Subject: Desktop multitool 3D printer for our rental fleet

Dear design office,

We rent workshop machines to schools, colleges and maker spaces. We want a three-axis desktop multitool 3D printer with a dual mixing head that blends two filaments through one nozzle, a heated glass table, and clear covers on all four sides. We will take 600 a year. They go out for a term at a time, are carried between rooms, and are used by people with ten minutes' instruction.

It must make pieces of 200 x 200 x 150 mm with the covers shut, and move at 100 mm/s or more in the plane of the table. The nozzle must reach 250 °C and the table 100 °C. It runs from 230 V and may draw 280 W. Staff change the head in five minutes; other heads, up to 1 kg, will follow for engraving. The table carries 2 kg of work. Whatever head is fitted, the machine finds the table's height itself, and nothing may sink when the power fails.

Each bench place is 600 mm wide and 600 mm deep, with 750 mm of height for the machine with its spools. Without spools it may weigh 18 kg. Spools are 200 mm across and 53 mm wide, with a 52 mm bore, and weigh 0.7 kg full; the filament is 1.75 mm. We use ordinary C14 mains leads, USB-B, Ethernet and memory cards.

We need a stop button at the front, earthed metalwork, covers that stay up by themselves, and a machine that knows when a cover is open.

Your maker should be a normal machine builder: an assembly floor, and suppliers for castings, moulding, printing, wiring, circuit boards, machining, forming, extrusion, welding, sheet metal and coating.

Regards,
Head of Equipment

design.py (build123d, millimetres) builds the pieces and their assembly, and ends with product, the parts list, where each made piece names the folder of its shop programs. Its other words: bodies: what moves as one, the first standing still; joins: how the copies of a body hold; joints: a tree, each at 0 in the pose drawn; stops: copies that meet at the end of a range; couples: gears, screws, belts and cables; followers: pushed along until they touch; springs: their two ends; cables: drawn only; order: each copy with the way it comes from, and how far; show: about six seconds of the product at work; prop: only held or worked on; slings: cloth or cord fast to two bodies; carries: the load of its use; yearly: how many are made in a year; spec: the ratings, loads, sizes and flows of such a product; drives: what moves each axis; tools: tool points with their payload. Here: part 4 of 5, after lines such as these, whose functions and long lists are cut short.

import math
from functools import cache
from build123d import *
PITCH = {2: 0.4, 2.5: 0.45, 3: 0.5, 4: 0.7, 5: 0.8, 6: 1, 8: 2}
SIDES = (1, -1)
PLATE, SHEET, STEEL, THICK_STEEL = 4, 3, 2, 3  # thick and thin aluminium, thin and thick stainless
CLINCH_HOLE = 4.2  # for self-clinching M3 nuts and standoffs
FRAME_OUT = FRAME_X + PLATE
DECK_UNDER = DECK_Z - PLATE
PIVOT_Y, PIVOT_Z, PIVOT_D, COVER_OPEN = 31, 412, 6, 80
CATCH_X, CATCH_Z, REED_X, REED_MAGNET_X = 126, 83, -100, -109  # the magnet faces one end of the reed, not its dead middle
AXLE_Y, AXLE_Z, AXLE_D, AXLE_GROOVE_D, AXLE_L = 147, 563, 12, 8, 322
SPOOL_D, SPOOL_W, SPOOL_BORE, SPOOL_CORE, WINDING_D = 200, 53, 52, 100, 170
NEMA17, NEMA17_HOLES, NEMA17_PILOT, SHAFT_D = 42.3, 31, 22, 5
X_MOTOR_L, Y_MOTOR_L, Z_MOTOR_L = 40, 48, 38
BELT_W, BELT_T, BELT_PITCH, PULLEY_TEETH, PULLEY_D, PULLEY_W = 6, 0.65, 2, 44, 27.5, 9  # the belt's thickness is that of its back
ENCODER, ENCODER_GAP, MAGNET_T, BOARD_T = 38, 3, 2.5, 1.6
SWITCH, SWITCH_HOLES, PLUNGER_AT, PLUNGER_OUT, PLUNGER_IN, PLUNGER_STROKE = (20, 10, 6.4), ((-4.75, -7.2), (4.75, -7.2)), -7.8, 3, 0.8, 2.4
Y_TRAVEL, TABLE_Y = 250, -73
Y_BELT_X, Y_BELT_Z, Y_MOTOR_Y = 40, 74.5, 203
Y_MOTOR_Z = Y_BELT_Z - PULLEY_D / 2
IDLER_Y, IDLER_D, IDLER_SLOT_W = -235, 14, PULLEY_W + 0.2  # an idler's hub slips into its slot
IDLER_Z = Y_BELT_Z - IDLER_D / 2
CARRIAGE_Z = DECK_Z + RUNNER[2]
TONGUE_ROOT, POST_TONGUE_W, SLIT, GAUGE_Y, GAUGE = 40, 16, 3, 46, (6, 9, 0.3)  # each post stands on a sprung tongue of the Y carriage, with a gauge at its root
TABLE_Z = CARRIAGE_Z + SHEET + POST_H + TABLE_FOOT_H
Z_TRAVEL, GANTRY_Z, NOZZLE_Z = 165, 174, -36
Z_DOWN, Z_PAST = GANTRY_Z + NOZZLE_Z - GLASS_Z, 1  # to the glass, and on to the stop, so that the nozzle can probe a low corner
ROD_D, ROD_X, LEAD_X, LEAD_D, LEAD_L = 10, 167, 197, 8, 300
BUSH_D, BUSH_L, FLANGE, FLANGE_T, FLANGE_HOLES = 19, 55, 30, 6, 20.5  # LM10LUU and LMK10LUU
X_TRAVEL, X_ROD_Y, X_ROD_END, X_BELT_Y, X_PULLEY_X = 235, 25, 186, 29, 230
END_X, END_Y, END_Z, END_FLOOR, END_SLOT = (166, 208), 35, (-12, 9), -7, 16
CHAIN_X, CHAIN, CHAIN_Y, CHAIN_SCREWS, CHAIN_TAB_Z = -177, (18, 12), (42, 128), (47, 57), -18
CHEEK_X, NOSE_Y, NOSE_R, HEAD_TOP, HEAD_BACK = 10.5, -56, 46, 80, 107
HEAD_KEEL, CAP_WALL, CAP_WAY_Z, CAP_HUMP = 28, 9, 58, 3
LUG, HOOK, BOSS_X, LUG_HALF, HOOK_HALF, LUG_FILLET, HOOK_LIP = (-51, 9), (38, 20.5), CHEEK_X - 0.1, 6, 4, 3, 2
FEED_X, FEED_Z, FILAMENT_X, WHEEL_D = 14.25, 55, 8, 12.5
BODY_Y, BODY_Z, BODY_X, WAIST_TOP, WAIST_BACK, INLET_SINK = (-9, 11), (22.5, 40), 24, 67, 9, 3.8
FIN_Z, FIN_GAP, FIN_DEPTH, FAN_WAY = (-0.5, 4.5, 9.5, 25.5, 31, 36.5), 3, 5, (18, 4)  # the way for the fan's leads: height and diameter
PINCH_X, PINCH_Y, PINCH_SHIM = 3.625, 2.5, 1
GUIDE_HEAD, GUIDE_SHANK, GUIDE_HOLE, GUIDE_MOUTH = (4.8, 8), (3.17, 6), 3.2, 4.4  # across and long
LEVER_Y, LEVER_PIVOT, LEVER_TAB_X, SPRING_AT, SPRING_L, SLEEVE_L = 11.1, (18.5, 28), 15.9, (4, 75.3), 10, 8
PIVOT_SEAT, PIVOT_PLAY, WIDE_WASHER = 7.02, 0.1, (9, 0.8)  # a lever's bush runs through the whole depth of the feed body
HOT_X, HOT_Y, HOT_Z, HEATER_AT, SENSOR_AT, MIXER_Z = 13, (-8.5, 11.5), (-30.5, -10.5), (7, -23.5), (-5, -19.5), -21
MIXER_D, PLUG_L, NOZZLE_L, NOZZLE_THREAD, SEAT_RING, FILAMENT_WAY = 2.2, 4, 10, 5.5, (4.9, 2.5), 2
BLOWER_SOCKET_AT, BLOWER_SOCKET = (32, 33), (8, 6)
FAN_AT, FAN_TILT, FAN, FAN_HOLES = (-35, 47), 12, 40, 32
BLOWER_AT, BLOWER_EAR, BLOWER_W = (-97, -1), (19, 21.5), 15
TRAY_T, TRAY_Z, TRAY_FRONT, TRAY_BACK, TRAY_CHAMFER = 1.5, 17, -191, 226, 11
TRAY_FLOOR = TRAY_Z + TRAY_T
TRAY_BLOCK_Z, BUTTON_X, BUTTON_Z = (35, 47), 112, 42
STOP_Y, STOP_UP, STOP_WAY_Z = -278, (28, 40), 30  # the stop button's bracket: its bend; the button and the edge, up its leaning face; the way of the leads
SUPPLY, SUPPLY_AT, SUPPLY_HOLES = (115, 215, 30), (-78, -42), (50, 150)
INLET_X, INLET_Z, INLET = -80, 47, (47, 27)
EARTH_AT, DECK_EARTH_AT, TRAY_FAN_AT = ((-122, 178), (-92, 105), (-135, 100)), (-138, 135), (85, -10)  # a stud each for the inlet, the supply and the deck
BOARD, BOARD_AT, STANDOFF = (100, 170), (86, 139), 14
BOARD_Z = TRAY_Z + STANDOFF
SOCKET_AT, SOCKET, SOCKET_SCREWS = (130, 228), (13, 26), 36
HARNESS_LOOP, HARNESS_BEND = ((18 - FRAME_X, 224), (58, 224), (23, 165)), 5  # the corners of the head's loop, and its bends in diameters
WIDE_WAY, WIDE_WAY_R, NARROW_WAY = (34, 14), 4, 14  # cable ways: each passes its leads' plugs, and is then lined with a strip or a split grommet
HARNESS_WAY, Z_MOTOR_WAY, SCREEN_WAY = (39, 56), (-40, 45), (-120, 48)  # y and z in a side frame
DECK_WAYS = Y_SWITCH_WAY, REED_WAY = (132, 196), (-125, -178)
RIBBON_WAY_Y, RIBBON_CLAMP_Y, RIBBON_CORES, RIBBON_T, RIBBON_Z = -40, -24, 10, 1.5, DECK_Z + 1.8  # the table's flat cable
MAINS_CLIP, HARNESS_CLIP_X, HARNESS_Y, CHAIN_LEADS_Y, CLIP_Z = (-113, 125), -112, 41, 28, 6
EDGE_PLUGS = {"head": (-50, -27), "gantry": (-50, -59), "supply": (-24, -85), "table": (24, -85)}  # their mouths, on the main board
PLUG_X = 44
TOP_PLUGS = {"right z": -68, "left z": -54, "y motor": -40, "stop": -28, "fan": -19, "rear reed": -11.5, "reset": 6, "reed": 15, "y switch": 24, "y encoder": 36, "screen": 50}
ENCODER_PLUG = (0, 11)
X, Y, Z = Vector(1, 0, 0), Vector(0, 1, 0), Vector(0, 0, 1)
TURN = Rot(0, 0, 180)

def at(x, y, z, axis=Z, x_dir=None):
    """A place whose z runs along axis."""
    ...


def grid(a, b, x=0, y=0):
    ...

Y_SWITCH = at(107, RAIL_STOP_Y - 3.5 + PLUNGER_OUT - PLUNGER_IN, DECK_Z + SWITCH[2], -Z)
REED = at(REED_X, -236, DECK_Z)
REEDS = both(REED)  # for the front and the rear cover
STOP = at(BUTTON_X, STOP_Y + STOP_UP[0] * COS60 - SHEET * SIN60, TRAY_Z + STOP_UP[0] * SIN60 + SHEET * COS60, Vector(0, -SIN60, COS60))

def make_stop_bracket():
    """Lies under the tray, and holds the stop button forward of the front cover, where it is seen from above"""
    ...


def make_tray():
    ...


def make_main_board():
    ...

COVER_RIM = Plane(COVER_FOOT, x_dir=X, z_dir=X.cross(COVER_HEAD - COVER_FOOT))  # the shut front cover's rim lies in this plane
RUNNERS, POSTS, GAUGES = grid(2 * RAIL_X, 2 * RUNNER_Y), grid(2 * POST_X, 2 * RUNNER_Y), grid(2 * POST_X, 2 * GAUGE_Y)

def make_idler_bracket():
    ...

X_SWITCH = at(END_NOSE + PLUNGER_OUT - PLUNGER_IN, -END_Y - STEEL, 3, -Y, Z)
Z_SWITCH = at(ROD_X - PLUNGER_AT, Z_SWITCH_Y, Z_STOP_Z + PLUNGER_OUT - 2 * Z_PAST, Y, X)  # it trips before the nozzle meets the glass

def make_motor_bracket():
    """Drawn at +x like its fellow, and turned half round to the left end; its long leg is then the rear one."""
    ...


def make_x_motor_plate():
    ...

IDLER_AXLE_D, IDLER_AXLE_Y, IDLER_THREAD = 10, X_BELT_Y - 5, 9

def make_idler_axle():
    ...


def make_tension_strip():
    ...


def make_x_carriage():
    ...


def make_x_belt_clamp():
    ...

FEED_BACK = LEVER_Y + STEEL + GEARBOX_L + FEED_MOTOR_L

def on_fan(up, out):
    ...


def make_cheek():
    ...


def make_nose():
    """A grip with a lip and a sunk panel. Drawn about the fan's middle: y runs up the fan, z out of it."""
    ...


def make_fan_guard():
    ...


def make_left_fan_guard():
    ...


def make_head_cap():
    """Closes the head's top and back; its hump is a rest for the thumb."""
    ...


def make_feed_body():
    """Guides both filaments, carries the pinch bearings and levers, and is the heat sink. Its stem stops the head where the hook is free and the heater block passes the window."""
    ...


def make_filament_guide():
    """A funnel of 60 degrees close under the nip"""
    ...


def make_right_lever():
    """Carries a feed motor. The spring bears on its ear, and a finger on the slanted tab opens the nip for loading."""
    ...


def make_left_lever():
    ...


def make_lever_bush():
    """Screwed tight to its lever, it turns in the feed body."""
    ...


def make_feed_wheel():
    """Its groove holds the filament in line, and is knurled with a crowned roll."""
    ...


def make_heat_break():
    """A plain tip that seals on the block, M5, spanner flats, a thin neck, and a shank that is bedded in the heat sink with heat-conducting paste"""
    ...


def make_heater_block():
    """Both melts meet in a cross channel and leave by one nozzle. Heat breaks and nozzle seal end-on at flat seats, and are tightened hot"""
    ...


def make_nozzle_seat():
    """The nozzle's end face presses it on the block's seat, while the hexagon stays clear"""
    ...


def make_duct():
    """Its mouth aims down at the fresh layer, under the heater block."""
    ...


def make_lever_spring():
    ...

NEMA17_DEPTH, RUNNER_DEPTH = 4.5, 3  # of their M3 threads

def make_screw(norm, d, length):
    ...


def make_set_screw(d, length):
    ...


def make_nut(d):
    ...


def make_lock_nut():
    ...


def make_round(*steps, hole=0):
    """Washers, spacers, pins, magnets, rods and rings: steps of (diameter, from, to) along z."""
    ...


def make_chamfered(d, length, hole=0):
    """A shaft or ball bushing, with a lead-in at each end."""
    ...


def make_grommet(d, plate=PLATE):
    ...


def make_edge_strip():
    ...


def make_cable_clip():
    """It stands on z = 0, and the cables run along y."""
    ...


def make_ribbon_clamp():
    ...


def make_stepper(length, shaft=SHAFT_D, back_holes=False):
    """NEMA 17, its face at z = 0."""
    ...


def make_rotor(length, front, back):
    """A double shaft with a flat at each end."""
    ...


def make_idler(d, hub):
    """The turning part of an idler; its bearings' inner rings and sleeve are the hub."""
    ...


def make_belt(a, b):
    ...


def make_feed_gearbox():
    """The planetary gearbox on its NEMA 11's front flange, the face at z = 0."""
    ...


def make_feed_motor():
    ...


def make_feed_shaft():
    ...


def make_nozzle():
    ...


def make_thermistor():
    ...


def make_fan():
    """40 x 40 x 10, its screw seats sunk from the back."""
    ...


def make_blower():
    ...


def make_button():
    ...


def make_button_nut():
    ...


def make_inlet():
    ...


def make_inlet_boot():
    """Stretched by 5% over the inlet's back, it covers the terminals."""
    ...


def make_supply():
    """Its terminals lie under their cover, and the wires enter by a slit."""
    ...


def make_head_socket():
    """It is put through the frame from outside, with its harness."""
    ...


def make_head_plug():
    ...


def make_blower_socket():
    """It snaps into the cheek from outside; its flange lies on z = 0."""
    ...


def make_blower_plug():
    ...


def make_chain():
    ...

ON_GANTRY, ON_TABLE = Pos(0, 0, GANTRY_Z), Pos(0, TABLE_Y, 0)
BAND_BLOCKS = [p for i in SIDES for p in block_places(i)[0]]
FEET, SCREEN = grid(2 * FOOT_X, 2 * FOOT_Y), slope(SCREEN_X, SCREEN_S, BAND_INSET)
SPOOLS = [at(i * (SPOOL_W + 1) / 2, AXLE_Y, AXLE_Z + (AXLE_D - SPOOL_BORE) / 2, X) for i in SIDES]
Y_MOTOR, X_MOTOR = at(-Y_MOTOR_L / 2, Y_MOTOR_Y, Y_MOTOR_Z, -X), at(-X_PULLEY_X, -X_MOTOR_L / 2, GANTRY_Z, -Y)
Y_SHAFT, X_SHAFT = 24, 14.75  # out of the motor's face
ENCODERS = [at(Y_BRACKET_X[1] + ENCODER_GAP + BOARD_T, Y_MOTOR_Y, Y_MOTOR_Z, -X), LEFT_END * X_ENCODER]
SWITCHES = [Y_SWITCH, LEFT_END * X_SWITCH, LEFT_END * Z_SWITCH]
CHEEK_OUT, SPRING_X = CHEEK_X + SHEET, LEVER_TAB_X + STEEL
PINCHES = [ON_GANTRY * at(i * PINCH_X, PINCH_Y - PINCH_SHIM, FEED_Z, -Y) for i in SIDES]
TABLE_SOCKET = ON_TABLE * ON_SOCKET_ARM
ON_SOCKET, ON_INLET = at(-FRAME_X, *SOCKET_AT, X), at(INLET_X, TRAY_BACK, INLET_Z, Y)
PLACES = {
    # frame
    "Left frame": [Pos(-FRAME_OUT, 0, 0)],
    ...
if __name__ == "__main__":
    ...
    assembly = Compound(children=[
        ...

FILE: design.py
        *[place * make_screw("ISO7380", 3, 5) for place in PLACES["Z switch screw"]],  # Z switch screw

        *[place * make_chamfered(ROD_D, 2 * X_ROD_END) for place in PLACES["X rod"]],  # X rod
        *[place * make_set_screw(4, 4) for place in PLACES["Rod lock"]],  # Rod lock
        *[place * make_idler_bracket() for place in PLACES["Idler bracket"]],  # Idler bracket
        *[place * make_motor_bracket() for place in PLACES["Motor bracket"]],  # Motor bracket
        *[place * make_screw("ISO7380", 4, 8) for place in PLACES["Bracket screw"]],  # Bracket screw
        *[place * make_x_motor_plate() for place in PLACES["X motor plate"]],  # X motor plate
        *[place * make_screw("ISO7380", 3, 6) for place in PLACES["Roof screw"]],  # Roof screw
        *[place * make_round((CLINCH_HOLE, -0.9, 0), (6.3, 0, 1.5), hole=3) for place in PLACES["Clinch nut"]],  # Clinch nut
        *[place * make_stepper(X_MOTOR_L) for place in PLACES["X motor"]],  # X motor
        *[place * make_rotor(X_MOTOR_L, X_SHAFT, 14) for place in PLACES["X rotor"]],  # X rotor
        *[place * make_round((CLINCH_HOLE, 0, ENCODER_GAP + STEEL), hole=3) for place in PLACES["Encoder standoff"]],  # Encoder standoff
        *[place * make_screw("ISO7380", 3, 6) for place in PLACES["X encoder screw"]],  # X encoder screw
        *[place * make_idler_axle() for place in PLACES["Idler axle"]],  # Idler axle
        *[place * make_round((8, IDLER_AXLE_Y - X_BELT_Y, END_Y - X_BELT_Y), (10, -2, 2), hole=5.05) for place in PLACES["X idler hub"]],  # X idler hub
        *[place * make_idler(PULLEY_D, 8) for place in PLACES["X idler"]],  # X idler
        *[place * make_screw("ISO7380", 5, 20) for place in PLACES["Idler screw"]],  # Idler screw
        *[place * make_tension_strip() for place in PLACES["Tension strip"]],  # Tension strip
        *[place * make_screw("ISO7380", 3, 25) for place in PLACES["X tension screw"]],  # X tension screw
        *[place * make_belt((-X_PULLEY_X, 0, PULLEY_D), (X_PULLEY_X, 0, PULLEY_D)) for place in PLACES["X belt"]],  # X belt
        *[place * make_chain() for place in PLACES["Drag chain"]],  # Drag chain
        *[place * make_screw("ISO7380", 3, 5) for place in PLACES["Chain screw"]],  # Chain screw
        *[place * make_x_carriage() for place in PLACES["X carriage"]],  # X carriage
        *[place * make_chamfered(BUSH_D, BUSH_L, ROD_D + 0.04) for place in PLACES["X bushing"]],  # X bushing
        *[place * make_set_screw(4, 6) for place in PLACES["Bushing lock"]],  # Bushing lock
        *[place * make_round((4, 0, 28)) for place in PLACES["Hook pin"]],  # Hook pin
        *[place * make_x_belt_clamp() for place in PLACES["X belt clamp"]],  # X belt clamp
        *[place * make_screw("ISO7380", 3, 6) for place in PLACES["X clamp screw"]],  # X clamp screw
        *[place * make_cheek() for place in PLACES["Cheek"]],  # Cheek
        *[place * make_nose() for place in PLACES["Nose"]],  # Nose
        *[place * make_fan_guard() for place in PLACES["Fan guard"]],  # Fan guard
        *[place * make_left_fan_guard() for place in PLACES["Left fan guard"]],  # Left fan guard
        *[place * make_screw("ISO4762", 3, 6) for place in PLACES["Guard screw"]],  # Guard screw
        *[place * make_head_cap() for place in PLACES["Head cap"]],  # Head cap
        *[place * make_round((4.5, 0, 2 * CHEEK_X), hole=3.2) for place in PLACES["Cheek spacer"]],  # Cheek spacer
        *[place * make_screw("ISO4762", 3, 35) for place in PLACES["Cheek screw"]],  # Cheek screw
        *[place * make_lock_nut() for place in PLACES["Cheek nut"]],  # Cheek nut
        *[place * make_screw("ISO4762", 4, 35) for place in PLACES["Head screw"]],  # Head screw
        *[place * make_round((8, 0, 5.2), (16, 5.2, 9.2), hole=4) for place in PLACES["Head nut"]],  # Head nut
        *[place * make_feed_body() for place in PLACES["Feed body"]],  # Feed body
        *[place * make_filament_guide() for place in PLACES["Filament guide"]],  # Filament guide
        *[place * make_round((4.3, 0, 3), hole=3) for place in PLACES["Pinch race"]],  # Pinch race
        *[place * make_round((7, 0, 3), hole=4.36) for place in PLACES["Pinch roller"]],  # Pinch roller
        *[place * make_round((4.2, 0, PINCH_SHIM), hole=3.05) for place in PLACES["Pinch shim"]],  # Pinch shim
        *[place * make_screw("ISO4762", 3, 10) for place in PLACES["Pinch screw"]],  # Pinch screw
        *[place * make_right_lever() for place in PLACES["Right lever"]],  # Right lever
        *[place * make_left_lever() for place in PLACES["Left lever"]],  # Left lever
        *[place * make_lever_bush() for place in PLACES["Lever bush"]],  # Lever bush
        *[place * make_screw("ISO4762", 3, 30) for place in PLACES["Lever screw"]],  # Lever screw
        *[place * make_round((WIDE_WASHER[0], 0, WIDE_WASHER[1]), hole=3.2) for place in PLACES["Lever washer"]],  # Lever washer
        *[place * make_lock_nut() for place in PLACES["Lever nut"]],  # Lever nut
        *[place * make_feed_motor() for place in PLACES["Feed motor"]],  # Feed motor
        *[place * make_feed_gearbox() for place in PLACES["Feed gearbox"]],  # Feed gearbox
        *[place * make_feed_shaft() for place in PLACES["Feed shaft"]],  # Feed shaft
        *[place * make_screw("ISO7380", 3, 6) for place in PLACES["Gearbox screw"]],  # Gearbox screw
        *[place * make_feed_wheel() for place in PLACES["Feed wheel"]],  # Feed wheel
        *[place * make_set_screw(3, 4) for place in PLACES["Wheel screw"]],  # Wheel screw
        *[place * make_nut(3) for place in PLACES["Lever stop nut"]],  # Lever stop nut
        *[place * make_lever_spring() for place in PLACES["Lever spring"]],  # Lever spring
        *[place * make_round((4.8, 0, SLEEVE_L), hole=3) for place in PLACES["Spring sleeve"]],  # Spring sleeve
        *[place * make_round((WIDE_WASHER[0], 0, WIDE_WASHER[1]), hole=3.2) for place in PLACES["Spring washer"]],  # Spring washer
        *[place * make_screw("ISO7380", 3, 25) for place in PLACES["Spring screw"]],  # Spring screw
        *[place * make_heat_break() for place in PLACES["Heat break"]],  # Heat break
        *[place * make_set_screw(3, 4) for place in PLACES["Break lock"]],  # Break lock
        *[place * make_heater_block() for place in PLACES["Heater block"]],  # Heater block
        *[place * make_nozzle_seat() for place in PLACES["Nozzle seat"]],  # Nozzle seat
        *[place * make_nozzle() for place in PLACES["Nozzle"]],  # Nozzle
        *[place * make_round((6, -10, 10)) for place in PLACES["Heater"]],  # Heater
        *[place * make_set_screw(3, 4) for place in PLACES["Heater lock"]],  # Heater lock
        *[place * make_set_screw(3, PLUG_L) for place in PLACES["Mixer plug"]],  # Mixer plug
        *[place * make_thermistor() for place in PLACES["Thermistor"]],  # Thermistor
        *[place * make_fan() for place in PLACES["Fan"]],  # Fan
        *[place * make_screw("TAPPING", 2.9, 13) for place in PLACES["Fan screw"]],  # Fan screw
        *[place * make_duct() for place in PLACES["Duct"]],  # Duct
        *[place * make_screw("ISO4762", 3, 8) for place in PLACES["Duct screw"]],  # Duct screw
        *[place * make_blower() for place in PLACES["Blower"]],  # Blower
        *[place * make_screw("ISO4762", 4, 25) for place in PLACES["Blower screw"]],  # Blower screw
        *[place * make_nut(4) for place in PLACES["Blower nut"]],  # Blower nut
        *[place * make_blower_socket() for place in PLACES["Blower socket"]],  # Blower socket
        *[place * make_blower_plug() for place in PLACES["Blower plug"]],  # Blower plug
        *[place * make_tray() for place in PLACES["Tray"]],  # Tray
        *[place * make_screw("ISO4762", 4, 8) for place in PLACES["Tray screw"]],  # Tray screw
        *[place * make_supply() for place in PLACES["Supply"]],  # Supply
        *[place * make_screw("ISO7380", 4, 5) for place in PLACES["Supply screw"]],  # Supply screw
        *[place * make_inlet() for place in PLACES["Inlet"]],  # Inlet
        *[place * make_inlet_boot() for place in PLACES["Inlet boot"]],  # Inlet boot
        *[place * make_round((4, 0, 12)) for place in PLACES["Earth stud"]],  # Earth stud
        *[place * make_round((9, 0, 1), hole=4.3) for place in PLACES["Earth lug"]],  # Earth lug
        *[place * make_round((8, 0, 0.8), hole=4.3) for place in PLACES["Earth washer"]],  # Earth washer
        *[place * make_nut(4) for place in PLACES["Earth nut"]],  # Earth nut
        *[place * make_round((CLINCH_HOLE, 0, STANDOFF), hole=3) for place in PLACES["Standoff"]],  # Standoff
        *[place * make_main_board() for place in PLACES["Main board"]],  # Main board
        *[place * make_screw("ISO7380", 3, 6) for place in PLACES["Board screw"]],  # Board screw
        *[place * make_screw("ISO7380", 3, 16) for place in PLACES["Tray fan screw"]],  # Tray fan screw
        *[place * make_nut(3) for place in PLACES["Tray fan nut"]],  # Tray fan nut
        *[place * make_button() for place in PLACES["Stop button"]],  # Stop button
        *[place * make_button() for place in PLACES["Reset button"]],  # Reset button
        *[place * make_button_nut() for place in PLACES["Button nut"]],  # Button nut
        *[place * make_stop_bracket() for place in PLACES["Stop bracket"]],  # Stop bracket
        *[place * make_screw("ISO7380", 4, 10) for place in PLACES["Stop bracket screw"]],  # Stop bracket screw
        *[place * make_nut(4) for place in PLACES["Stop bracket nut"]],  # Stop bracket nut
        *[place * make_grommet(NARROW_WAY, TRAY_T) for place in PLACES["Tray grommet"]],  # Tray grommet
        *[place * make_edge_strip() for place in PLACES["Wide grommet"]],  # Wide grommet
        *[place * make_grommet(NARROW_WAY) for place in PLACES["Grommet"]],  # Grommet
        *[place * make_cable_clip() for place in PLACES["Cable clip"]],  # Cable clip
        *[place * make_ribbon_clamp() for place in PLACES["Ribbon clamp"]],  # Ribbon clamp
        *[place * make_head_socket() for place in PLACES["Head socket"]],  # Head socket
        *[place * make_screw("ISO7380", 3, 6) for place in PLACES["Socket screw"]],  # Socket screw
        *[place * make_round((10, 0, 2.5), hole=7) for place in PLACES["Cable tie"]],  # Cable tie
        *[place * make_head_plug() for place in PLACES["Head plug"]],  # Head plug
    ])


# ---------------------------------------------------------------- the product
def every(*names):
    """All copies of these pieces; ("Pin", 1, 3) stands for Pin-1 and Pin-3."""
    picks = [(n, range(1, len(PLACES[n]) + 1)) if isinstance(n, str) else (n[0], n[1:]) for n in names]
    return [f"{name}-{k}" for name, numbers in picks for k in numbers]


def half(name, which):
    """The first (0) or second (1) half of a piece's copies."""
    count = len(PLACES[name]) // 2
    return (name, *range(which * count + 1, (which + 1) * count + 1))


def place_of(copy):
    name, _, number = copy.rpartition("-")
    return PLACES[name][int(number) - 1]


def xyz(v):
    return [round(c, 4) for c in v]


def put(way, travel, *names):
    return [{"put": [n for name in names for n in ([name] if name[0] == "@" else every(name))], "from": xyz(way), "travel": travel}]


def first(*names):
    return [{"put": every(*names)}]


def fit(*names, travel=30, sense=1):
    """Screws, nuts and the like go in along their own axes: one step for each piece and direction."""
    steps = []
    for name in names:
        ways = {}
        for copy in every(name):
            ways.setdefault(tuple(xyz(place_of(copy).z_axis.direction * sense)), []).append(copy)
        steps += [{"put": copies, "from": list(way), "travel": travel} for way, copies in ways.items()]
    return steps


def group(name, *steps):
    return [{"group": name, "steps": sum(steps, [])}]


def threaded(*names):
    return [{"put": every(*names), "in_place": "threaded"}]


def male(d, z0, z1):
    return {"male": True, "d": d, "pitch": PITCH[d], "from": [0, 0, z0], "to": [0, 0, z1]}


def female(d, points, z0, z1):
    return [{"male": False, "d": d, "pitch": PITCH[d], "from": [x, y, z0], "to": [x, y, z1]} for x, y in points]


def hinge(name, on, place, **more):
    return {"name": name, "type": "hinge", "on": on, "moves": name, "at": xyz(place.position), "axis": xyz(place.z_axis.direction), **more}


def pairs(these, those, how):
    these, those = every(these), every(those)
    return [[a, those[k * len(those) // len(these)], how] for k, a in enumerate(these)]


NEMA17_THREADS = female(3, grid(NEMA17_HOLES, NEMA17_HOLES), 0, -NEMA17_DEPTH)
BUTTON_THREAD = {"male": True, "d": 16, "pitch": 1, "from": [0, 0, 0], "to": [0, 0, -12]}
HANDS = (("right", 1, 1), ("left", -1, 2))  # word, side, copy
ENDS = (("front", 1, 1), ("rear", -1, 2))
X_RANGE, Y_RANGE, Z_RANGE = [-X_TRAVEL / 2, X_TRAVEL / 2], [TABLE_Y - Y_TRAVEL / 2, TABLE_Y + Y_TRAVEL / 2], [-Z_DOWN - Z_PAST, Z_TRAVEL - Z_DOWN]
COVERS, LEVER_OPEN = ("Cover", "Rear cover"), 2.25
BELT_RATIO = 360 / (PULLEY_TEETH * BELT_PITCH)  # degrees a millimetre


def cover_copies(k):
    return every(COVERS[k - 1], ("Right pivot block", k), ("Left pivot block", k), *[half(n, k - 1) for n in ("Insert", "Cover boss", "Boss screw", "Cover screw")],
                 ("Hold magnet", 2 * k - 1, 2 * k), ("Cover magnet", 1, 2, 5) if k == 1 else ("Cover magnet", 3, 4, 6))


BODIES = {
    "frame": every("Deck"),
    "table": every("Runner", "Y carriage", "Runner washer", "Runner screw", "Table socket", "Table socket screw", "Table plug", "Belt block", "Y belt clamp", "Y clamp screw", "Strain gauge", "Gauge amplifier",
                   "Table post", "Post screw", "Table magnet", "Table foot", "Table plate", "Table screw", "Heater mat", "Glass", "Glass clip"),
    "gantry": every("End block", "Z bushing", "Bushing screw", "Z nut", "Nut screw", "Z stop screw", "Z stop nut", "Z switch bracket", "Z switch screw", "X rod", "Rod lock",
                    "Idler bracket", "Motor bracket", "Bracket screw", "X motor plate", "Roof screw", "X motor", half("Motor screw", 1), ("Encoder board", 2), "Encoder standoff", "Clinch nut",
                    "X encoder screw", "Idler axle", "X idler hub", "Idler screw", "Tension strip", "X tension screw", "X belt", ("Switch", 2, 3), "Switch screw",
                    half("Chain screw", 1)),
    "head": every("X carriage", "X bushing", "Bushing lock", "Hook pin", "X belt clamp", "X clamp screw", "Cheek", "Nose", "Fan guard", "Left fan guard", "Guard screw", "Head cap", "Cheek spacer", "Cheek screw",
                  "Cheek nut", "Head screw", "Head nut", "Feed body", "Filament guide", "Pinch race", "Pinch shim", "Pinch screw", "Lever stop nut", "Lever spring", "Spring sleeve",
                  "Spring washer", "Spring screw", "Heat break", "Break lock", "Heater block", "Nozzle seat", "Nozzle", "Heater", "Heater lock", "Mixer plug", "Thermistor", ("Fan", 1), "Fan screw",
                  "Duct", "Duct screw", "Blower", "Blower screw", "Blower nut", "Blower socket", "Blower plug", "Cable tie"),
    "spools": every("Spool axle", "Spool", "Blue filament", "Yellow filament"),
    "y rotor": every("Y rotor", half("Pulley", 0), half("Pulley screw", 0), ("Encoder magnet", 1)),
    "x rotor": every("X rotor", half("Pulley", 1), half("Pulley screw", 1), ("Encoder magnet", 2)),
    **{f"{hand} z screw": every(("Lead screw", k)) for hand, _, k in HANDS},
    **{f"{hand} y idler": every(("Y idler", k)) for hand, _, k in HANDS},
    **{f"{end} x idler": every(("X idler", k)) for end, _, k in ENDS},
    **{f"{hand} lever": every(f"{hand.title()} lever", half("Gearbox screw", k - 1), *[(n, k) for n in ("Feed motor", "Feed gearbox", "Lever bush", "Lever screw", "Lever washer", "Lever nut")]) for hand, _, k in HANDS},
    **{f"{hand} feed": every(("Feed shaft", k), ("Feed wheel", k), ("Wheel screw", k)) for hand, _, k in HANDS},
    **{f"{hand} pinch roller": every(("Pinch roller", k)) for hand, _, k in HANDS},
    **{f"{end} cover": cover_copies(k) for end, _, k in ENDS},
    **{f"{axis} switch": every(("Switch plunger", k + 1)) for k, axis in enumerate("yxz")},
}

JOINTS = [
    {"name": "y", "type": "slide", "on": "frame", "moves": "table", "at": [0, TABLE_Y, CARRIAGE_Z], "axis": [0, -1, 0], "range": Y_RANGE},  # counted from its switch at the rear
    {"name": "z", "type": "slide", "on": "frame", "moves": "gantry", "at": [0, 0, GANTRY_Z], "axis": [0, 0, 1], "range": Z_RANGE},
    {"name": "x", "type": "slide", "on": "gantry", "moves": "head", "at": [0, 0, GANTRY_Z], "axis": [1, 0, 0], "range": X_RANGE},
    {"name": "spools", "type": "slide", "on": "frame", "moves": "spools", "at": [0, AXLE_Y, AXLE_Z], "axis": [0, 0, 1], "range": [0, 250], "loose": True},  # lifted off to open the rear cover
    hinge("y rotor", "frame", at(0, Y_MOTOR_Y, Y_MOTOR_Z, X)),
    hinge("x rotor", "gantry", at(-X_PULLEY_X, 0, GANTRY_Z, Y)),
    *[hinge(f"{hand} z screw", "frame", at(i * LEAD_X, 0, DECK_UNDER)) for hand, i, _ in HANDS],
    *[hinge(f"{hand} y idler", "frame", at(i * Y_BELT_X, IDLER_Y, IDLER_Z, X)) for hand, i, _ in HANDS],
    *[hinge(f"{end} x idler", "gantry", at(X_PULLEY_X, -j * X_BELT_Y, GANTRY_Z, Y)) for end, j, _ in ENDS],
    *[hinge(f"{hand} lever", "head", ON_GANTRY * at(i * LEVER_PIVOT[0], sum(BODY_Y) / 2, LEVER_PIVOT[1], Y * i), range=[0, LEVER_OPEN]) for hand, i, _ in HANDS],
    *[hinge(f"{hand} feed", f"{hand} lever", ON_GANTRY * at(i * FEED_X, LEVER_Y + 5, FEED_Z, Y * -i)) for hand, i, _ in HANDS],
    *[hinge(f"{hand} pinch roller", "head", PINCHES[k - 1] * Pos(0, 0, 1.5)) for hand, _, k in HANDS],
    *[hinge(f"{end} cover", "frame", at(0, -j * PIVOT_Y, PIVOT_Z, X * -j), range=[0, COVER_OPEN], holds_by=every(("Hold magnet", 2 * k - 1, 2 * k + 3))) for end, j, k in ENDS],
    *[{"name": f"{axis} switch", "type": "slide", "on": on, "moves": f"{axis} switch", "at": xyz((p * Pos(PLUNGER_AT, 0, SWITCH[2] / 2)).position), "axis": xyz(-p.y_axis.direction),
       "range": [0, PLUNGER_STROKE]} for axis, on, p in zip("yxz", ("frame", "gantry", "gantry"), SWITCHES)],
]


def cover_steps(k):
    out = (Pos(), TURN)[k - 1] * COVER_RIM.location
    blocks = []
    for n, hand in enumerate(("Right", "Left")):
        start = 6 * (k - 1) + 3 * n
        blocks += group(f"{hand} pivot {k}", first((f"{hand} pivot block", k)), fit(("Insert", start + 1, start + 2, start + 3)), fit(("Hold magnet", 2 * k - 1 + n), sense=-1))
        blocks += put(-out.z_axis.direction, 100, f"@{hand} pivot {k}")
    magnets = ("Cover magnet", 1, 2, 5) if k == 1 else ("Cover magnet", 3, 4, 6)
    return (group(f"cover {k}", first(COVERS[k - 1]), blocks, fit(half("Cover boss", k - 1), half("Boss screw", k - 1), half("Cover screw", k - 1), magnets))
            + put(out.z_axis.direction, 150, f"@cover {k}")
            + [{"put": [copy], "path": [xyz(place_of(copy).z_axis.direction * 45), [0, -place_of(copy).position.Y, 0], [0, 0, 80]]} for copy in every(half("Pivot screw", k - 1))]
            + fit(half("Pivot nut", k - 1), travel=110))


def side_steps(hand, i, k):
    n, way = 3 * (k - 1), X * i
    screen = fit("Screen", sense=-1) + fit("Bezel", "Bezel screw", "Bezel nut") if i > 0 else []
    cover = group(f"{hand} side cover", first(("Side cover", k)), put(Z, 10, ("Outer rubber", n + 3)), put(Z, 20, ("Cover strap", k)),
                  fit(("Side cover screw", n + 3), ("Inner rubber", n + 3), ("Side cover nut", n + 3)))
    return (group(f"{hand} side", first(f"{hand.title()} band"), screen, put(Z, 10, ("Outer rubber", n + 1, n + 2)), cover, put(way, 90, f"@{hand} side cover"),
                  fit(half("Strap screw", k - 1), travel=15), fit(half("Strap nut", k - 1), travel=6), fit(("Side cover screw", n + 1, n + 2), ("Inner rubber", n + 1, n + 2), ("Side cover nut", n + 1, n + 2), travel=15))
            + put(way, 120, f"@{hand} side"))


def frame_steps(hand, i, k):
    numbers = [n + 1 for n, p in enumerate(PLACES["Block"]) if p.position.X * i > 0]
    outer, inner = [n for n in numbers if n <= len(BAND_BLOCKS)], [n for n in numbers if n > len(BAND_BLOCKS)]
    fittings = fit("Head socket", sense=-1) + fit("Socket screw", "Wide grommet", ("Grommet", 3)) if i < 0 else fit(("Grommet", 4, 5))
    return (group(f"{hand} frame", first(f"{hand.title()} frame"), put(X * i, 20, ("Block", *outer)), put(X * -i, 20, ("Block", *inner)),
                  fit(("Block screw", *[2 * n - m for n in numbers for m in (1, 0)])), put(X * i, 20, half("Foot block", k - 1)), fit(half("Foot block screw", k - 1)), fittings))


def end_steps(hand, k):
    return group(f"{hand} end", first(("End block", k)), fit(("Z bushing", k), half("Bushing screw", k - 1)), put(-Z, 30, ("Z nut", k)),
                 fit(half("Nut screw", k - 1), ("Z stop nut", k), ("Z stop screw", k)))


def switch_steps(k):
    return put(Z if k == 1 else SWITCHES[k - 1].z_axis.direction, 15, ("Switch", k), ("Switch plunger", k)) + fit("Y switch screw" if k == 1 else half("Switch screw", k - 2))


def motor_steps(axis, plate, k):
    way = (Y_MOTOR, X_MOTOR)[k - 1].z_axis.direction
    outer, inner = (2, 1) if k == 1 else (3, 4)
    back = put(-way, 40, ("Y bracket", 3)) + fit("Motor back screw") if k == 1 else []
    return group(f"{axis} drive", first(f"{axis} motor", f"{axis} rotor"), put(way, 40, plate), fit(half("Motor screw", k - 1)), back, put(way, 30, ("Pulley", outer)),
                 put(-way, 30, ("Pulley", inner)), fit(half("Pulley screw", k - 1)))


def feed_steps(hand, i, k):
    return (group(f"{hand} feed", first(("Feed motor", k), ("Feed gearbox", k), ("Feed shaft", k)), put(-Y, 40, f"{hand.title()} lever"), fit(half("Gearbox screw", k - 1), ("Feed wheel", k), ("Wheel screw", k)))
            + fit(("Lever bush", k)) + put(X * i, 40, f"@{hand} feed")
            + fit(("Lever screw", k)) + fit(("Lever washer", k), ("Lever nut", k), travel=8) + fit(("Lever spring", k))
            + group(f"{hand} adjuster", first(("Spring screw", k)), fit(("Spring washer", k), ("Spring sleeve", k), sense=-1)) + put(X * i, 30, f"@{hand} adjuster"))


HEAD_STEPS = group(
    "head", first("Feed body"), [{"put": every("Filament guide"), "path": [[0, 0, GUIDE_SHANK[1] + 1], [0, -20, 0]]}],
    fit(half("Pinch shim", 0)), put(-Y, 20, ("Pinch race", 1), ("Pinch roller", 1)), put(-Y, 20, ("Pinch race", 2), ("Pinch roller", 2)),
    fit(half("Pinch shim", 1), "Pinch screw"), put(-X, 30, ("Cheek", 2)),
    group("nose", first("Nose"), fit(("Fan", 1), sense=-1), fit("Fan screw")), put(X, 50, "@nose"), put(X, 30, "Head cap", "Cheek spacer"), put(X, 30, ("Cheek", 1)),
    fit("Cheek screw", "Cheek nut", "Lever stop nut", "Blower socket", travel=40), put(X, 20, "Fan guard"), put(-X, 20, "Left fan guard"), fit("Guard screw"),
    group("hot end", first("Heater block"), fit("Heat break"), put(-Z, 15, "Nozzle seat"), put(-Z, 15, "Nozzle"), fit("Heater", "Heater lock", "Mixer plug", "Thermistor")), put(-Z, 40, "@hot end"), fit("Break lock"),
    *[feed_steps(*hand) for hand in HANDS], [{"put": every("Cable tie"), "in_place": "tied"}])

GANTRY_STEPS = group(
    "gantry", first("X carriage"), fit("X bushing", travel=60), fit("Bushing lock", "Hook pin"), fit("X rod", travel=230),
    end_steps("right", 1), put(X, 30, "@right end"), end_steps("left", 2), put(-X, 30, "@left end"), fit("Rod lock"),
    group("z switch", first("Z switch bracket"), switch_steps(3)), put(-Z, 30, "@z switch"), fit("Z switch screw"),
    group("motor end", first("Motor bracket"), fit("Encoder standoff", sense=-1), fit(half("Clinch nut", 1)), group("motor plate", first("X motor plate"), fit(half("Clinch nut", 0))),
          motor_steps("X", "@motor plate", 2), put(-Z, 70, "@X drive"), fit("Roof screw", ("Encoder magnet", 2)), fit(("Encoder board", 2), sense=-1), fit("X encoder screw")), put(-X, 110, "@motor end"), switch_steps(2),
    group("idler end", first("Idler bracket"), put(-Z, 40, "Idler axle"), *[put(-Z, 40, ("X idler hub", k), ("X idler", k)) for k in (1, 2)], fit("Idler screw", "Tension strip", "X tension screw")),
    put(X, 90, "@idler end"), fit("Bracket screw"), threaded("X belt"), fit("X belt clamp", "X clamp screw"))

ORDER = sum([
    first("Deck"), fit(("Earth stud", 1), sense=-1), fit(("Earth lug", 1), ("Earth washer", 1), ("Earth nut", 1), ("Grommet", 1, 2), ("Cable clip", 1, 2), "Ribbon clamp"),
    *[put(Z, 20, ("Rail", k), half("Runner", k - 1)) for k in (1, 2)], fit("Rail screw", "Stop spacer", "Rail stop", "Rail stop screw", "Catch", "Catch screw", "Cover sensor", "Sensor screw"),
    switch_steps(1), motor_steps("Y", ("Y bracket", 1), 1), put(-Z, 60, "@Y drive"), [{"put": ["Encoder magnet-1"], "path": [[3, 0, 0], [0, 0, -40]]}],
    group("y encoder", first(("Y bracket", 2)), fit("Encoder spacer", ("Encoder board", 1), sense=-1), fit("Y encoder screw", "Encoder nut")),
    [{"put": ["@y encoder"], "path": [[3, 0, 0], [0, 0, -60]]}], fit("Y bracket screw", "Y bracket nut"),
    group("tensioner", first("Y tensioner"), *[put(-Y, 20, ("Y idler hub", k), ("Y idler", k)) for k in (1, 2)], fit("Y idler pin", "Y pin screw", "Y tension screw", travel=45)),
    put(Z, 30, "@tensioner"), fit("Tensioner screw"), threaded("Y belt"), put(-Y, 30, "Y belt clamp"), put(Z, 20, "Belt block"),
    group("y carriage", first("Y carriage"), fit("Strain gauge", "Gauge amplifier", "Table post", "Post screw", "Table magnet", "Table socket", "Table socket screw")), put(Z, 30, "@y carriage"),
    fit("Runner washer", "Runner screw", "Y clamp screw"),
    frame_steps(*HANDS[1]), put(-X, 90, "@left frame"), group("top plate", first("Top plate"), fit(half("Hold magnet", 1))), put(X, 40, "@top plate"),
    frame_steps(*HANDS[0]), put(X, 90, "@right frame"), put(Z, 20, "Frame nut"), fit("Frame screw"),
    GANTRY_STEPS, put(-X, 520, "@gantry"), *[put(X * i, 60, ("Collar", k, k + 2)) for _, i, k in HANDS], put(Z, 340, "Z rod"), fit(half("Collar screw", 1)), fit(half("Collar screw", 0), travel=250),
    [{**put(-Z, 310, ("Z motor", k), ("Lead screw", k))[0], "lead": PITCH[LEAD_D], "at": [i * LEAD_X, 0, DECK_UNDER]} for _, i, k in HANDS], fit("Z motor screw", "Rod screw"), put(-X, 90, "Drag chain"), fit(half("Chain screw", 0), travel=70),
    [{"put": every(half("Chain screw", 1)), "path": [[0, 0, -25], [-100, 0, 0]]}],
    group("tray", first("Tray"), fit("Standoff", ("Earth stud", 2, 3, 4), sense=-1), fit(*[(n, 2, 3, 4) for n in ("Earth lug", "Earth washer", "Earth nut")], ("Cable clip", 3)),
          group("stop", first("Stop bracket"), fit("Stop button"), fit(("Button nut", 1), travel=24)), put(-Z, 20, "@stop"), fit("Stop bracket screw", "Stop bracket nut", "Tray grommet"),
          fit("Inlet", "Reset button", ("Button nut", 2), travel=28), fit("Inlet boot", sense=-1),
          fit("Supply", travel=60), fit("Supply screw", ("Fan", 2), "Tray fan screw", "Tray fan nut"),
          [{"put": ["Main board-1"], "path": [[0, 0, 1.5], [0, -5, 0], [0, 0, 40]]}], fit("Board screw")), put(-Z, 80, "@tray"), fit("Tray screw"),
    *[put(X * i, 20, ("Spool arm", k)) for _, i, k in HANDS], fit("Arm screw"), *[side_steps(*hand) for hand in HANDS], fit("Band screw"), put(-Z, 30, "Foot"), fit("Foot screw"),
    group("table", first("Table plate"), put(-Z, 10, "Heater mat"), put(-Z, 10, "Table foot"), fit("Table screw", "Glass"), *[put(X * i, 10, half("Glass clip", k - 1)) for _, i, k in HANDS]),
    [{"put": ["@table"], "path": [[0, 0, 8], [0, -330, 0]]}], put(-Y, 30, "Table plug"),
    HEAD_STEPS, [{"put": ["@head"], "path": [[0, -HOOK_LIP - 2.3, 0], [0, 0, 75], [0, -300, 0]]}], fit("Head screw", "Head nut", travel=40),
    group("blower", first("Duct"), put(-Y, 60, "Blower"), fit("Blower screw", "Blower nut")), put(-Y, 150, "@blower"), fit("Duct screw", "Blower plug", "Head plug"),
    cover_steps(1), cover_steps(2),
    group("spools", first("Spool axle"), put(X, 200, ("Spool", 1), "Blue filament"), put(-X, 200, ("Spool", 2), "Yellow filament")), put(Z, 40, "@spools"),
], [])


def lead(d, colour, bend=3.1, **runs):
    """A cable along one polyline on each body, bent at three diameters or more; it hangs free from one body to the next."""
    through = []
    for body, points in runs.items():
        line = [Vector(p) for p in points]
        ways = [(b - a).normalized() for a, b in zip(line, line[1:])]
        marks = [(line[0], ways[0])]
        for p, a, b in zip(line[1:], ways, ways[1:]):
            cut = bend * d * math.tan(math.radians(a.get_angle(b)) / 2)
            marks += [(p - a * cut, a), (p + b * cut, b)]
        through += [[body.replace("_", " "), xyz(p), xyz(way)] for p, way in marks + [(line[-1], ways[-1])]]
    return {"d": d, "finish": f"{colour} plastic", "through": through}


def twin(cable, finishes=("red plastic", "black plastic")):
    """Both leads of a fan, switch, sensor, heater or motor, side by side along the cable's way."""
    shift = Vector(1, 1, 1) * cable["d"] * 0.35
    return [{**cable, "finish": finish, "through": [[body, xyz(Vector(p) + shift * k), way] for body, p, way in cable["through"]]} for k, finish in zip(SIDES, finishes)]


def edge_plug(name, along=0.0, up=0.0):
    x, y = EDGE_PLUGS[name]
    return Vector(BOARD_AT[0] + x, BOARD_AT[1] + y, BOARD_Z + BOARD_T + 4 + up) + (Y if x == -BOARD[0] / 2 else X) * along


def top_plug(name, z):
    """Up out of a plug on the main board, to the height z."""
    x, y = BOARD_AT[0] + PLUG_X, BOARD_AT[1] + TOP_PLUGS[name]
    return [(x, y, BOARD_Z + BOARD_T + 7), (x, y, z)]


def terminal(k, y):
    """From y onto one of the supply's nine terminals, counted from 0: L, N, earth, three of 0 V (3 to 5) and three of +24 V (6 to 8)."""
    x, z = SUPPLY_AT[0] - 40 + 10 * k, TRAY_FLOOR + 18
    return [(x, y, z), (x, SUPPLY_AT[1] + SUPPLY[1] / 2 - 16, z)]


def lifted(*points):
    return [Vector(p) + Z * GANTRY_Z for p in points]


def chain_lead(d, shift, *onward):
    """From the main board through the drag chain to the gantry."""
    low, high, turn = DECK_UNDER - CHAIN[1] / 2, GANTRY_Z + CHAIN_TAB_Z - CHAIN[1] / 2, CHAIN_Y[1]
    shift, plug, r = Vector(shift) * 1.6, edge_plug("gantry"), (high - low) / 2
    fixed = [Vector(p) + shift for p in ((15, plug.Y, plug.Z), (-5, 98, plug.Z), (-56, 98, plug.Z), (-56, 74, CLIPPED_Z), (-56, CHAIN_LEADS_Y, CLIPPED_Z), (-125, CHAIN_LEADS_Y, CLIPPED_Z),
                                         (-142, CHAIN_LEADS_Y, HARNESS_WAY[1]), (CHAIN_X, CHAIN_LEADS_Y, HARNESS_WAY[1]), (CHAIN_X, 46, low - 0.6), (CHAIN_X, turn, low))]
    moving = [Vector(CHAIN_X, turn, high) + shift, Vector(CHAIN_X, 33, high) + shift]
    cable = lead(d, "black", frame=[edge_plug("gantry", shift.Y, shift.Z)] + fixed, gantry=moving + lifted(*onward))
    cable["through"].insert(2 * len(fixed), ["frame", xyz(Vector(CHAIN_X, turn + r, low + r) + shift), [0, 0, 1]])
    return cable


def head_lead(d, colour, x, z, y, *onward):
    """From the harness's end in the head's cap, down behind the feed motors and on under them to y."""
    drop, under = FEED_BACK + 4.5 - z, BODY_Z[1] - 3 + z
    return lead(d, colour, head=lifted((x, HEAD_BACK - CAP_WALL, CAP_WAY_Z + z), (x, drop, CAP_WAY_Z + z), (x, drop, under), (x, y, under), *onward))


def table_core(k):
    """One core of the table's flat cable, which rolls in a loop of eight times its thickness between the deck's clamp and the Y carriage's socket."""
    shift, lying = (k - (RIBBON_CORES - 1) / 2) * RIBBON_T, TRAY_FLOOR + SUPPLY[2] + RIBBON_T
    plug, hood, y, loop = edge_plug("table", shift), on_socket(shift, -12, 13), RIBBON_WAY_Y - 20 - shift, (TABLE_Y + Y_TRAVEL / 2) / 2 + 2
    return lead(RIBBON_T, "black", frame=[plug, (plug.X, 20, plug.Z), (plug.X, y, lying), (hood.X, y, lying), (hood.X, RIBBON_WAY_Y, lying), (hood.X, RIBBON_WAY_Y, RIBBON_Z), (hood.X, loop, RIBBON_Z)],
                table=[(hood.X, loop, hood.Z), hood])


def mat_lead(d, colour, x):
    """From the table's plug to the heater mat, long enough to lift the table clear before it is unplugged."""
    start, y = on_socket(x, 20, 7.5), TABLE_Y - 100 - x
    return lead(d, colour, table=[start, (start.X, y, start.Z), (-112, y, start.Z), (-92, y, TABLE_Z - 1.5)])


def on_socket(x, y, z):
    return (TABLE_SOCKET * Pos(x, y, z)).position


def filament(i, colour):
    axis = SPOOLS[0].position
    wound = [(i * 14, axis.Y - (WINDING_D / 2 + 0.9) * math.cos(a), axis.Z + (WINDING_D / 2 + 0.9) * math.sin(a)) for a in (0.8, 0.62)]
    cable = lead(1.75, colour, frame=wound, head=lifted((i * FILAMENT_X, 0, HEAD_TOP + 15), (i * FILAMENT_X, 0, MIXER_Z)))
    cable["through"].insert(2, ["frame", [i * FILAMENT_X, 4, 440], [0, -0.2, -1]])
    return cable


INLET_EARTH, SUPPLY_EARTH, TRAY_EARTH = [Vector(x, y, TRAY_FLOOR + 1.5) for x, y in EARTH_AT]
INLET_BACK, CLIPPED_Z, GAUGE_Z, SCREEN_PLUG = TRAY_BACK - 24, DECK_UNDER - CLIP_Z, CARRIAGE_Z + SHEET + 0.4, SCREEN * Pos(-35, 0, -SHEET - BOARD_T - 8)
Y_ENCODER_PLUG, X_ENCODER_PLUG = [(p * Pos(*ENCODER_PLUG, -6)).position for p in ENCODERS]
BUTTON_BACK, FAN_LEAD, DARK = TRAY_FRONT + 24, on_fan(-FAN / 2 + 4, -5), ["black plastic"] * 2

#   mains   100-240 V, 3.5 A: fused, switched inlet -> supply, in sleeved wires between the inlet's boot and the supply's terminal cover, clipped 35 from any other lead;
#           the inlet's earth has a stud of its own on the tray, and so have the bonds to the supply and to the deck, each under a serrated washer;
#           studs, threads and the screw seats of the tray and the stop bracket are masked from anodising, so the blocks carry the earth on to the side frames and bands
#   +24 V   supply, 14.6 A -> main board J1, fuse F1 15 A; behind resettable fuse F2 1.1 A: step-down converter, relay coil and three fans (0.5 A in all)
#   VM      24 V, 12 A, from F1 through relay K1, whose coil runs through the stop button: five drivers, which limit their own current,
#           the table heater behind fuse F3 8 A, and the hot end behind fuse F4 2.5 A
#   +5 V    U2, 1 A: screen, gauge amplifier, U3       +3.3 V  U3, 0.4 A: controller U1, LAN, card, encoders
# Drivers and inputs
#   X motor 1.7 A: U11, gantry plug, drag chain        X encoder, X and Z switches: U1, gantry plug, drag chain
#   Y motor 1.7 A: U12, its own lead                   Y encoder, Y switch, cover sensors (in series), reset button, screen: U1, a lead each
#   Z motors 2 x 1.2 A, in series: U13, a lead each    feed motors 0.67 A: U14 and U15, head harness
#   table heater 5.8 A: Q1, two cores a pole of the table's flat cable (10 x 0.34 mm2, high-flex, 105 C); its thermistor and the gauge amplifier: U1, the other cores
#   hot end 1.7 A: Q2, head harness                    its thermistor: U1; nose fan Q3 and blower Q4, head harness and blower plug; tray fan Q5
# Plugs on top of the main board, JST: motors XH 4, screen XH 5, Y switch, cover sensors and reset button XH 2; Y encoder PH 4, stop button PH 3, tray fan PH 2
# Every lead between the tray and the frame is long enough to be plugged while the tray stands 80 below its place.
CABLES = [
    *[lead(3.4, colour, frame=[(INLET_X + 4.5 * k, INLET_BACK, INLET_Z), (INLET_X + 4.5 * k, 174 - 4 * k, INLET_Z),
                               *[(MAINS_CLIP[0] - 1.8 + 3.6 * k, MAINS_CLIP[1] + dy, TRAY_FLOOR + CLIP_Z) for dy in (16, -16)], *terminal(k, 80)]) for k, colour in enumerate(("brown", "blue"))],
    lead(2.6, "green", frame=[(INLET_X - 4.5, INLET_BACK, INLET_Z), (INLET_X - 4.5, INLET_EARTH.Y, INLET_Z), INLET_EARTH + X * 16, INLET_EARTH + X * 4.5]),
    lead(2.6, "green", frame=[SUPPLY_EARTH - Y * 4.5, SUPPLY_EARTH - Y * 13, *terminal(2, 76)]),
    lead(2.6, "green", frame=[TRAY_EARTH + Y * 4.5, TRAY_EARTH + Y * 100, (DECK_EARTH_AT[0], TRAY_EARTH.Y + 100, 56), (DECK_EARTH_AT[0], 155, 56), (DECK_EARTH_AT[0], DECK_EARTH_AT[1] + 4.5, DECK_UNDER - 1.5)]),
    *[lead(3.2, colour, frame=[*terminal(n, y)[::-1], (k * 4 + 8, y, 30), (k * 4 + 8, 36 + k * 2.5, 33), edge_plug("supply", k * -2.5) - Y * (18 - k * 2.5), edge_plug("supply", k * -2.5)])
      for n, y, k, colour in ((5, 77, 1, "black"), (8, 71, -1, "red"))],
    lead(3.2, "black", frame=[*top_plug("y motor", 56), (80, 132, 56), (52, 136, 43), (14, 140, 43), (14, 165, 48), (14, Y_MOTOR_Y - NEMA17 / 2, 48)]),
    lead(3.2, "black", frame=[*top_plug("right z", 52), (133, 45, 56), (133, 0, 24), (130, -20, 45), (130, *Z_MOTOR_WAY), (LEAD_X, *Z_MOTOR_WAY), (LEAD_X, -NEMA17 / 2, 42)]),
    lead(3.2, "black", frame=[*top_plug("left z", 57), (115, 60, 57), (40, 10, 24), (-8, -20, 21), (-8, -156, 21), (-141, -156, 21), (-141, -70, 45), (-141, *Z_MOTOR_WAY), (-LEAD_X, *Z_MOTOR_WAY),
                              (-LEAD_X, -NEMA17 / 2, 42)]),
    *twin(lead(1.3, "black", frame=[*top_plug("stop", 61), (122, 85, 61), (122, -100, 30), (BUTTON_X, -140, STOP_WAY_Z), (BUTTON_X, -215, STOP_WAY_Z), *[(STOP * Pos(0, 0, -z)).position for z in (32, 24)]])),
    *twin(lead(1.3, "black", frame=[*top_plug("reset", 61), (105, 120, 61), (100, 45, 61), (35, 0, 28), (-2, -25, 21), (-2, -160, 26), (-80, -158, BUTTON_Z), (-BUTTON_X, -156, BUTTON_Z),
                                    (-BUTTON_X, BUTTON_BACK, BUTTON_Z)])),
    *twin(lead(1, "black", frame=[*top_plug("fan", 50), (116, 110, 50), (96, 45, 50), (96, 25, TRAY_FLOOR + 5), (96, TRAY_FAN_AT[1] + FAN / 2, TRAY_FLOOR + 5)])),
    *twin(lead(1, "black", frame=[*top_plug("reed", 62), (100, 125, 62), (95, 45, 62), (30, -8, 28), (3, -28, 21), (3, -165, 22), (-70, -172, 40), (-100, -172, 57), (*REED_WAY, 57), (*REED_WAY, 78), (-110, -212, 76),
                                  (REED_X, -225, 74.6), (REED_X, REED.position.Y, 74.6)]), DARK),
    *twin(lead(1, "black", frame=[*top_plug("y switch", 54), (123, 115, 54), (136, 115, 56), (*Y_SWITCH_WAY, 58), (*Y_SWITCH_WAY, 79), (Y_SWITCH_WAY[0], 214, 73.2),
                                  (Y_SWITCH.position.X + SWITCH[0] / 2, 214, 73.2)]), DARK),
    *twin(lead(1, "black", frame=[*top_plug("rear reed", 45), (134.5, 117, 45), (134.5, 95, 45), (134.5, 95, 52), (134.5, 194, 52), (Y_SWITCH_WAY[0] - 2.5, 196, 57), (Y_SWITCH_WAY[0] - 2.5, 196, 79),
                                  (120, 224, 74.6), (-REED_X, 224, 74.6), (-REED_X, REEDS[1].position.Y, 74.6)]), DARK),
    lead(2.6, "grey", frame=[*top_plug("y encoder", 57), (112, 150, 57), (84, 150, 57), Y_ENCODER_PLUG + X * 20, Y_ENCODER_PLUG]),
    lead(3, "grey", frame=[*top_plug("screen", 60), (142, 172, 57), (140, 40, 57), (140, -80, SCREEN_WAY[1]), (140, *SCREEN_WAY), (170, *SCREEN_WAY), (170, -140, 85),
                           (SCREEN_PLUG * Pos(0, 0, -20)).position, SCREEN_PLUG.position]),
    chain_lead(3, (-1, -1, -1), (-200, 27, -28), (-X_PULLEY_X, 14, -36), (-X_PULLEY_X, 14, -NEMA17 / 2)),
    chain_lead(2.6, (-1, 1, 1), (-215, 27, -26), (-215, -58, -26), X_ENCODER_PLUG - Vector(0, 12, GANTRY_Z), X_ENCODER_PLUG - Z * GANTRY_Z),
    *twin(chain_lead(1, (1, -1, 1), (-162, 31, -23), (-162, 52, -20), (-162, 52, 0), (-164, 40.2, 3), (-SWITCH[1] - X_SWITCH.position.X, 40.2, 3)), DARK),
    *twin(chain_lead(1, (1, 1, -1), (-194, 24, -25), (-194, 10.8, -21), (-Z_SWITCH.position.X - SWITCH[0] / 2, 10.8, -21)), DARK),
    *[table_core(k) for k in range(RIBBON_CORES)],
    *[mat_lead(*core) for core in ((2.4, "red", -4.5), (2.4, "red", -1.5), (1.2, "white", 2), (1.2, "white", 4))],
    lead(2, "black", table=[on_socket(-9, 0, 5), on_socket(-30, 0, 5), (-30, TABLE_Y - 16, 85.5), (-24, TABLE_Y, 85), (-12, TABLE_Y, 85)]),
    *[lead(0.8, "white", table=[(x, TABLE_Y + y * (1 - GAUGE[1] / 2 / GAUGE_Y), GAUGE_Z), (x, TABLE_Y + y / 2, GAUGE_Z), (x / 8, TABLE_Y + y / 2, GAUGE_Z), (x / 8, TABLE_Y + math.copysign(8, y), GAUGE_Z)])
      for x, y in GAUGES],
    lead(7, "black", frame=[edge_plug("head"), (-73, 112, 40), (-73, HARNESS_Y, CLIPPED_Z), (-120, HARNESS_Y, CLIPPED_Z), (-161, HARNESS_Y, 54), (-161, 196, 54), (-179, 196, 112), (-179, *SOCKET_AT),
                            (-FRAME_OUT - 2, *SOCKET_AT)]),
    # The head's harness leaves its plug rearward, beside the work, and hangs free for 340 from plug to cap, which reaches the top right corner with slack;
    # a 3 mm nylon rod in its sleeve keeps its loop from sagging onto low work, but tall work can touch it until the socket goes higher
    lead(7, "black", bend=HARNESS_BEND, frame=[(ON_SOCKET * Pos(6, 0, 18)).position, *[(x, y, SOCKET_AT[1]) for x, y in HARNESS_LOOP]],
         head=lifted((0, HEAD_BACK + 5, CAP_WAY_Z), (0, HEAD_BACK - CAP_WALL - 3, CAP_WAY_Z))),
    *[coil for i in SIDES for coil in twin(lead(1.1, "black", head=lifted(*[(i * x, y, CAP_WAY_Z + 1.6) for x, y in ((1.6, HEAD_BACK - CAP_WALL), (1.6, FEED_BACK + 5), (8, FEED_BACK))])), DARK)],
    *twin(head_lead(1.1, "red", -1.8, -0.6, 18, (-1.8, 10.5, 19), (-3, 10.5, 8), (-16, 9.5, -4), (-21, *HEATER_AT), (-10, *HEATER_AT)), ["red silicone"] * 2),
    *twin(head_lead(0.7, "white", 1.8, -0.6, 18, (1.8, 10.5, 19), (3, 10.5, 8), (16, 9, -2), (16, 2, -10), (22, *SENSOR_AT), (HOT_X + 3, *SENSOR_AT)), ["white silicone"] * 2),
    *twin(head_lead(0.8, "black", 0, -0.6, 18, (0, 12.5, FAN_WAY[0]), (0, -20, FAN_WAY[0]), (0, FAN_LEAD[0] + 8, FAN_LEAD[1] - 2), (0, *FAN_LEAD)), DARK),
    *twin(head_lead(0.8, "black", 0, -2.4, 50, (1, *BLOWER_SOCKET_AT), (9 - CHEEK_OUT, *BLOWER_SOCKET_AT)), DARK),
    *twin(lead(0.8, "black", head=lifted((-CHEEK_OUT - 8, *BLOWER_SOCKET_AT), (-28, *BLOWER_SOCKET_AT), (-27, 14, 21), (-25, -62, 21), (-14, -90, 31), (0, BLOWER_AT[0], 32),
                                         (0, BLOWER_AT[0], BLOWER_AT[1] + 24.5))), DARK),
    filament(1, "#1878c8"), filament(-1, "#f6d80a"),
]

product = {
    "name": "Multitool 3D printer",
    "yearly": 600,
    "pieces": {
        "Left frame": {"folder": "left_frame", "material": "aluminium 5052-H32", "finish": "aluminium"},
        "Right frame": {"folder": "right_frame", "material": "aluminium 5052-H32", "finish": "aluminium"},
        "Deck": {"folder": "deck", "material": "aluminium 5052-H32", "finish": "aluminium"},
        "Top plate": {"folder": "top_plate", "material": "aluminium 5052-H32", "finish": "aluminium"},
        "Frame screw": {"bought": "ISO7380 M4x16", "finish": "stainless steel"},
        "Frame nut": {"bought": "ISO4032 M4"},
        "Block": {"folder": "block", "material": "aluminium 6061-T6"},
        "Block screw": {"bought": "ISO4762 M3x16", "finish": "stainless steel"},
        "Foot block": {"folder": "foot_block", "material": "aluminium 6061-T6"},
        "Foot block screw": {"bought": "ISO7380 M4x12", "finish": "stainless steel"},
        "Foot": {"bought": "rubber machine foot 36 x 20 with steel washer, for M5", "finish": "black rubber", "material": "rubber", "grams": 26},
        "Foot screw": {"bought": "ISO4762 M5x20", "finish": "stainless steel"},
        "Spool arm": {"folder": "spool_arm", "material": "aluminium 5052-H32", "finish": "aluminium"},
        "Arm screw": {"bought": "ISO7380 M4x8", "finish": "stainless steel"},
        "Spool axle": {"folder": "spool_axle", "material": "aluminium 6061-T6"},
        "Spool": {"bought": "filament spool 200 x 53 with 0.5 kg of PLA 1.75", "finish": "clear", "material": "PS", "grams": 200, "prop": True},
        "Blue filament": {"bought": "filament spool 200 x 53 with 0.5 kg of PLA 1.75", "finish": "#1878c8 plastic", "material": "PLA", "grams": 500, "prop": True},
        "Yellow filament": {"bought": "filament spool 200 x 53 with 0.5 kg of PLA 1.75", "finish": "#f6d80a plastic", "material": "PLA", "grams": 500, "prop": True},
        "Right band": {"folder": "right_band", "material": "aluminium 5052-H32", "finish": "stainless steel"},
        "Left band": {"folder": "left_band", "material": "aluminium 5052-H32", "finish": "stainless steel"},
        "Band screw": {"bought": "ISO7380 M4x10", "finish": "stainless steel"},
        "Side cover": {"folder": "side_cover", "material": "PETG", "finish": "clear"},
        "Cover strap": {"folder": "cover_strap", "material": "stainless steel 304"},
        "Strap screw": {"bought": "ISO7380 M4x10", "finish": "stainless steel"},
        "Strap nut": {"bought": "ISO4032 M4"},
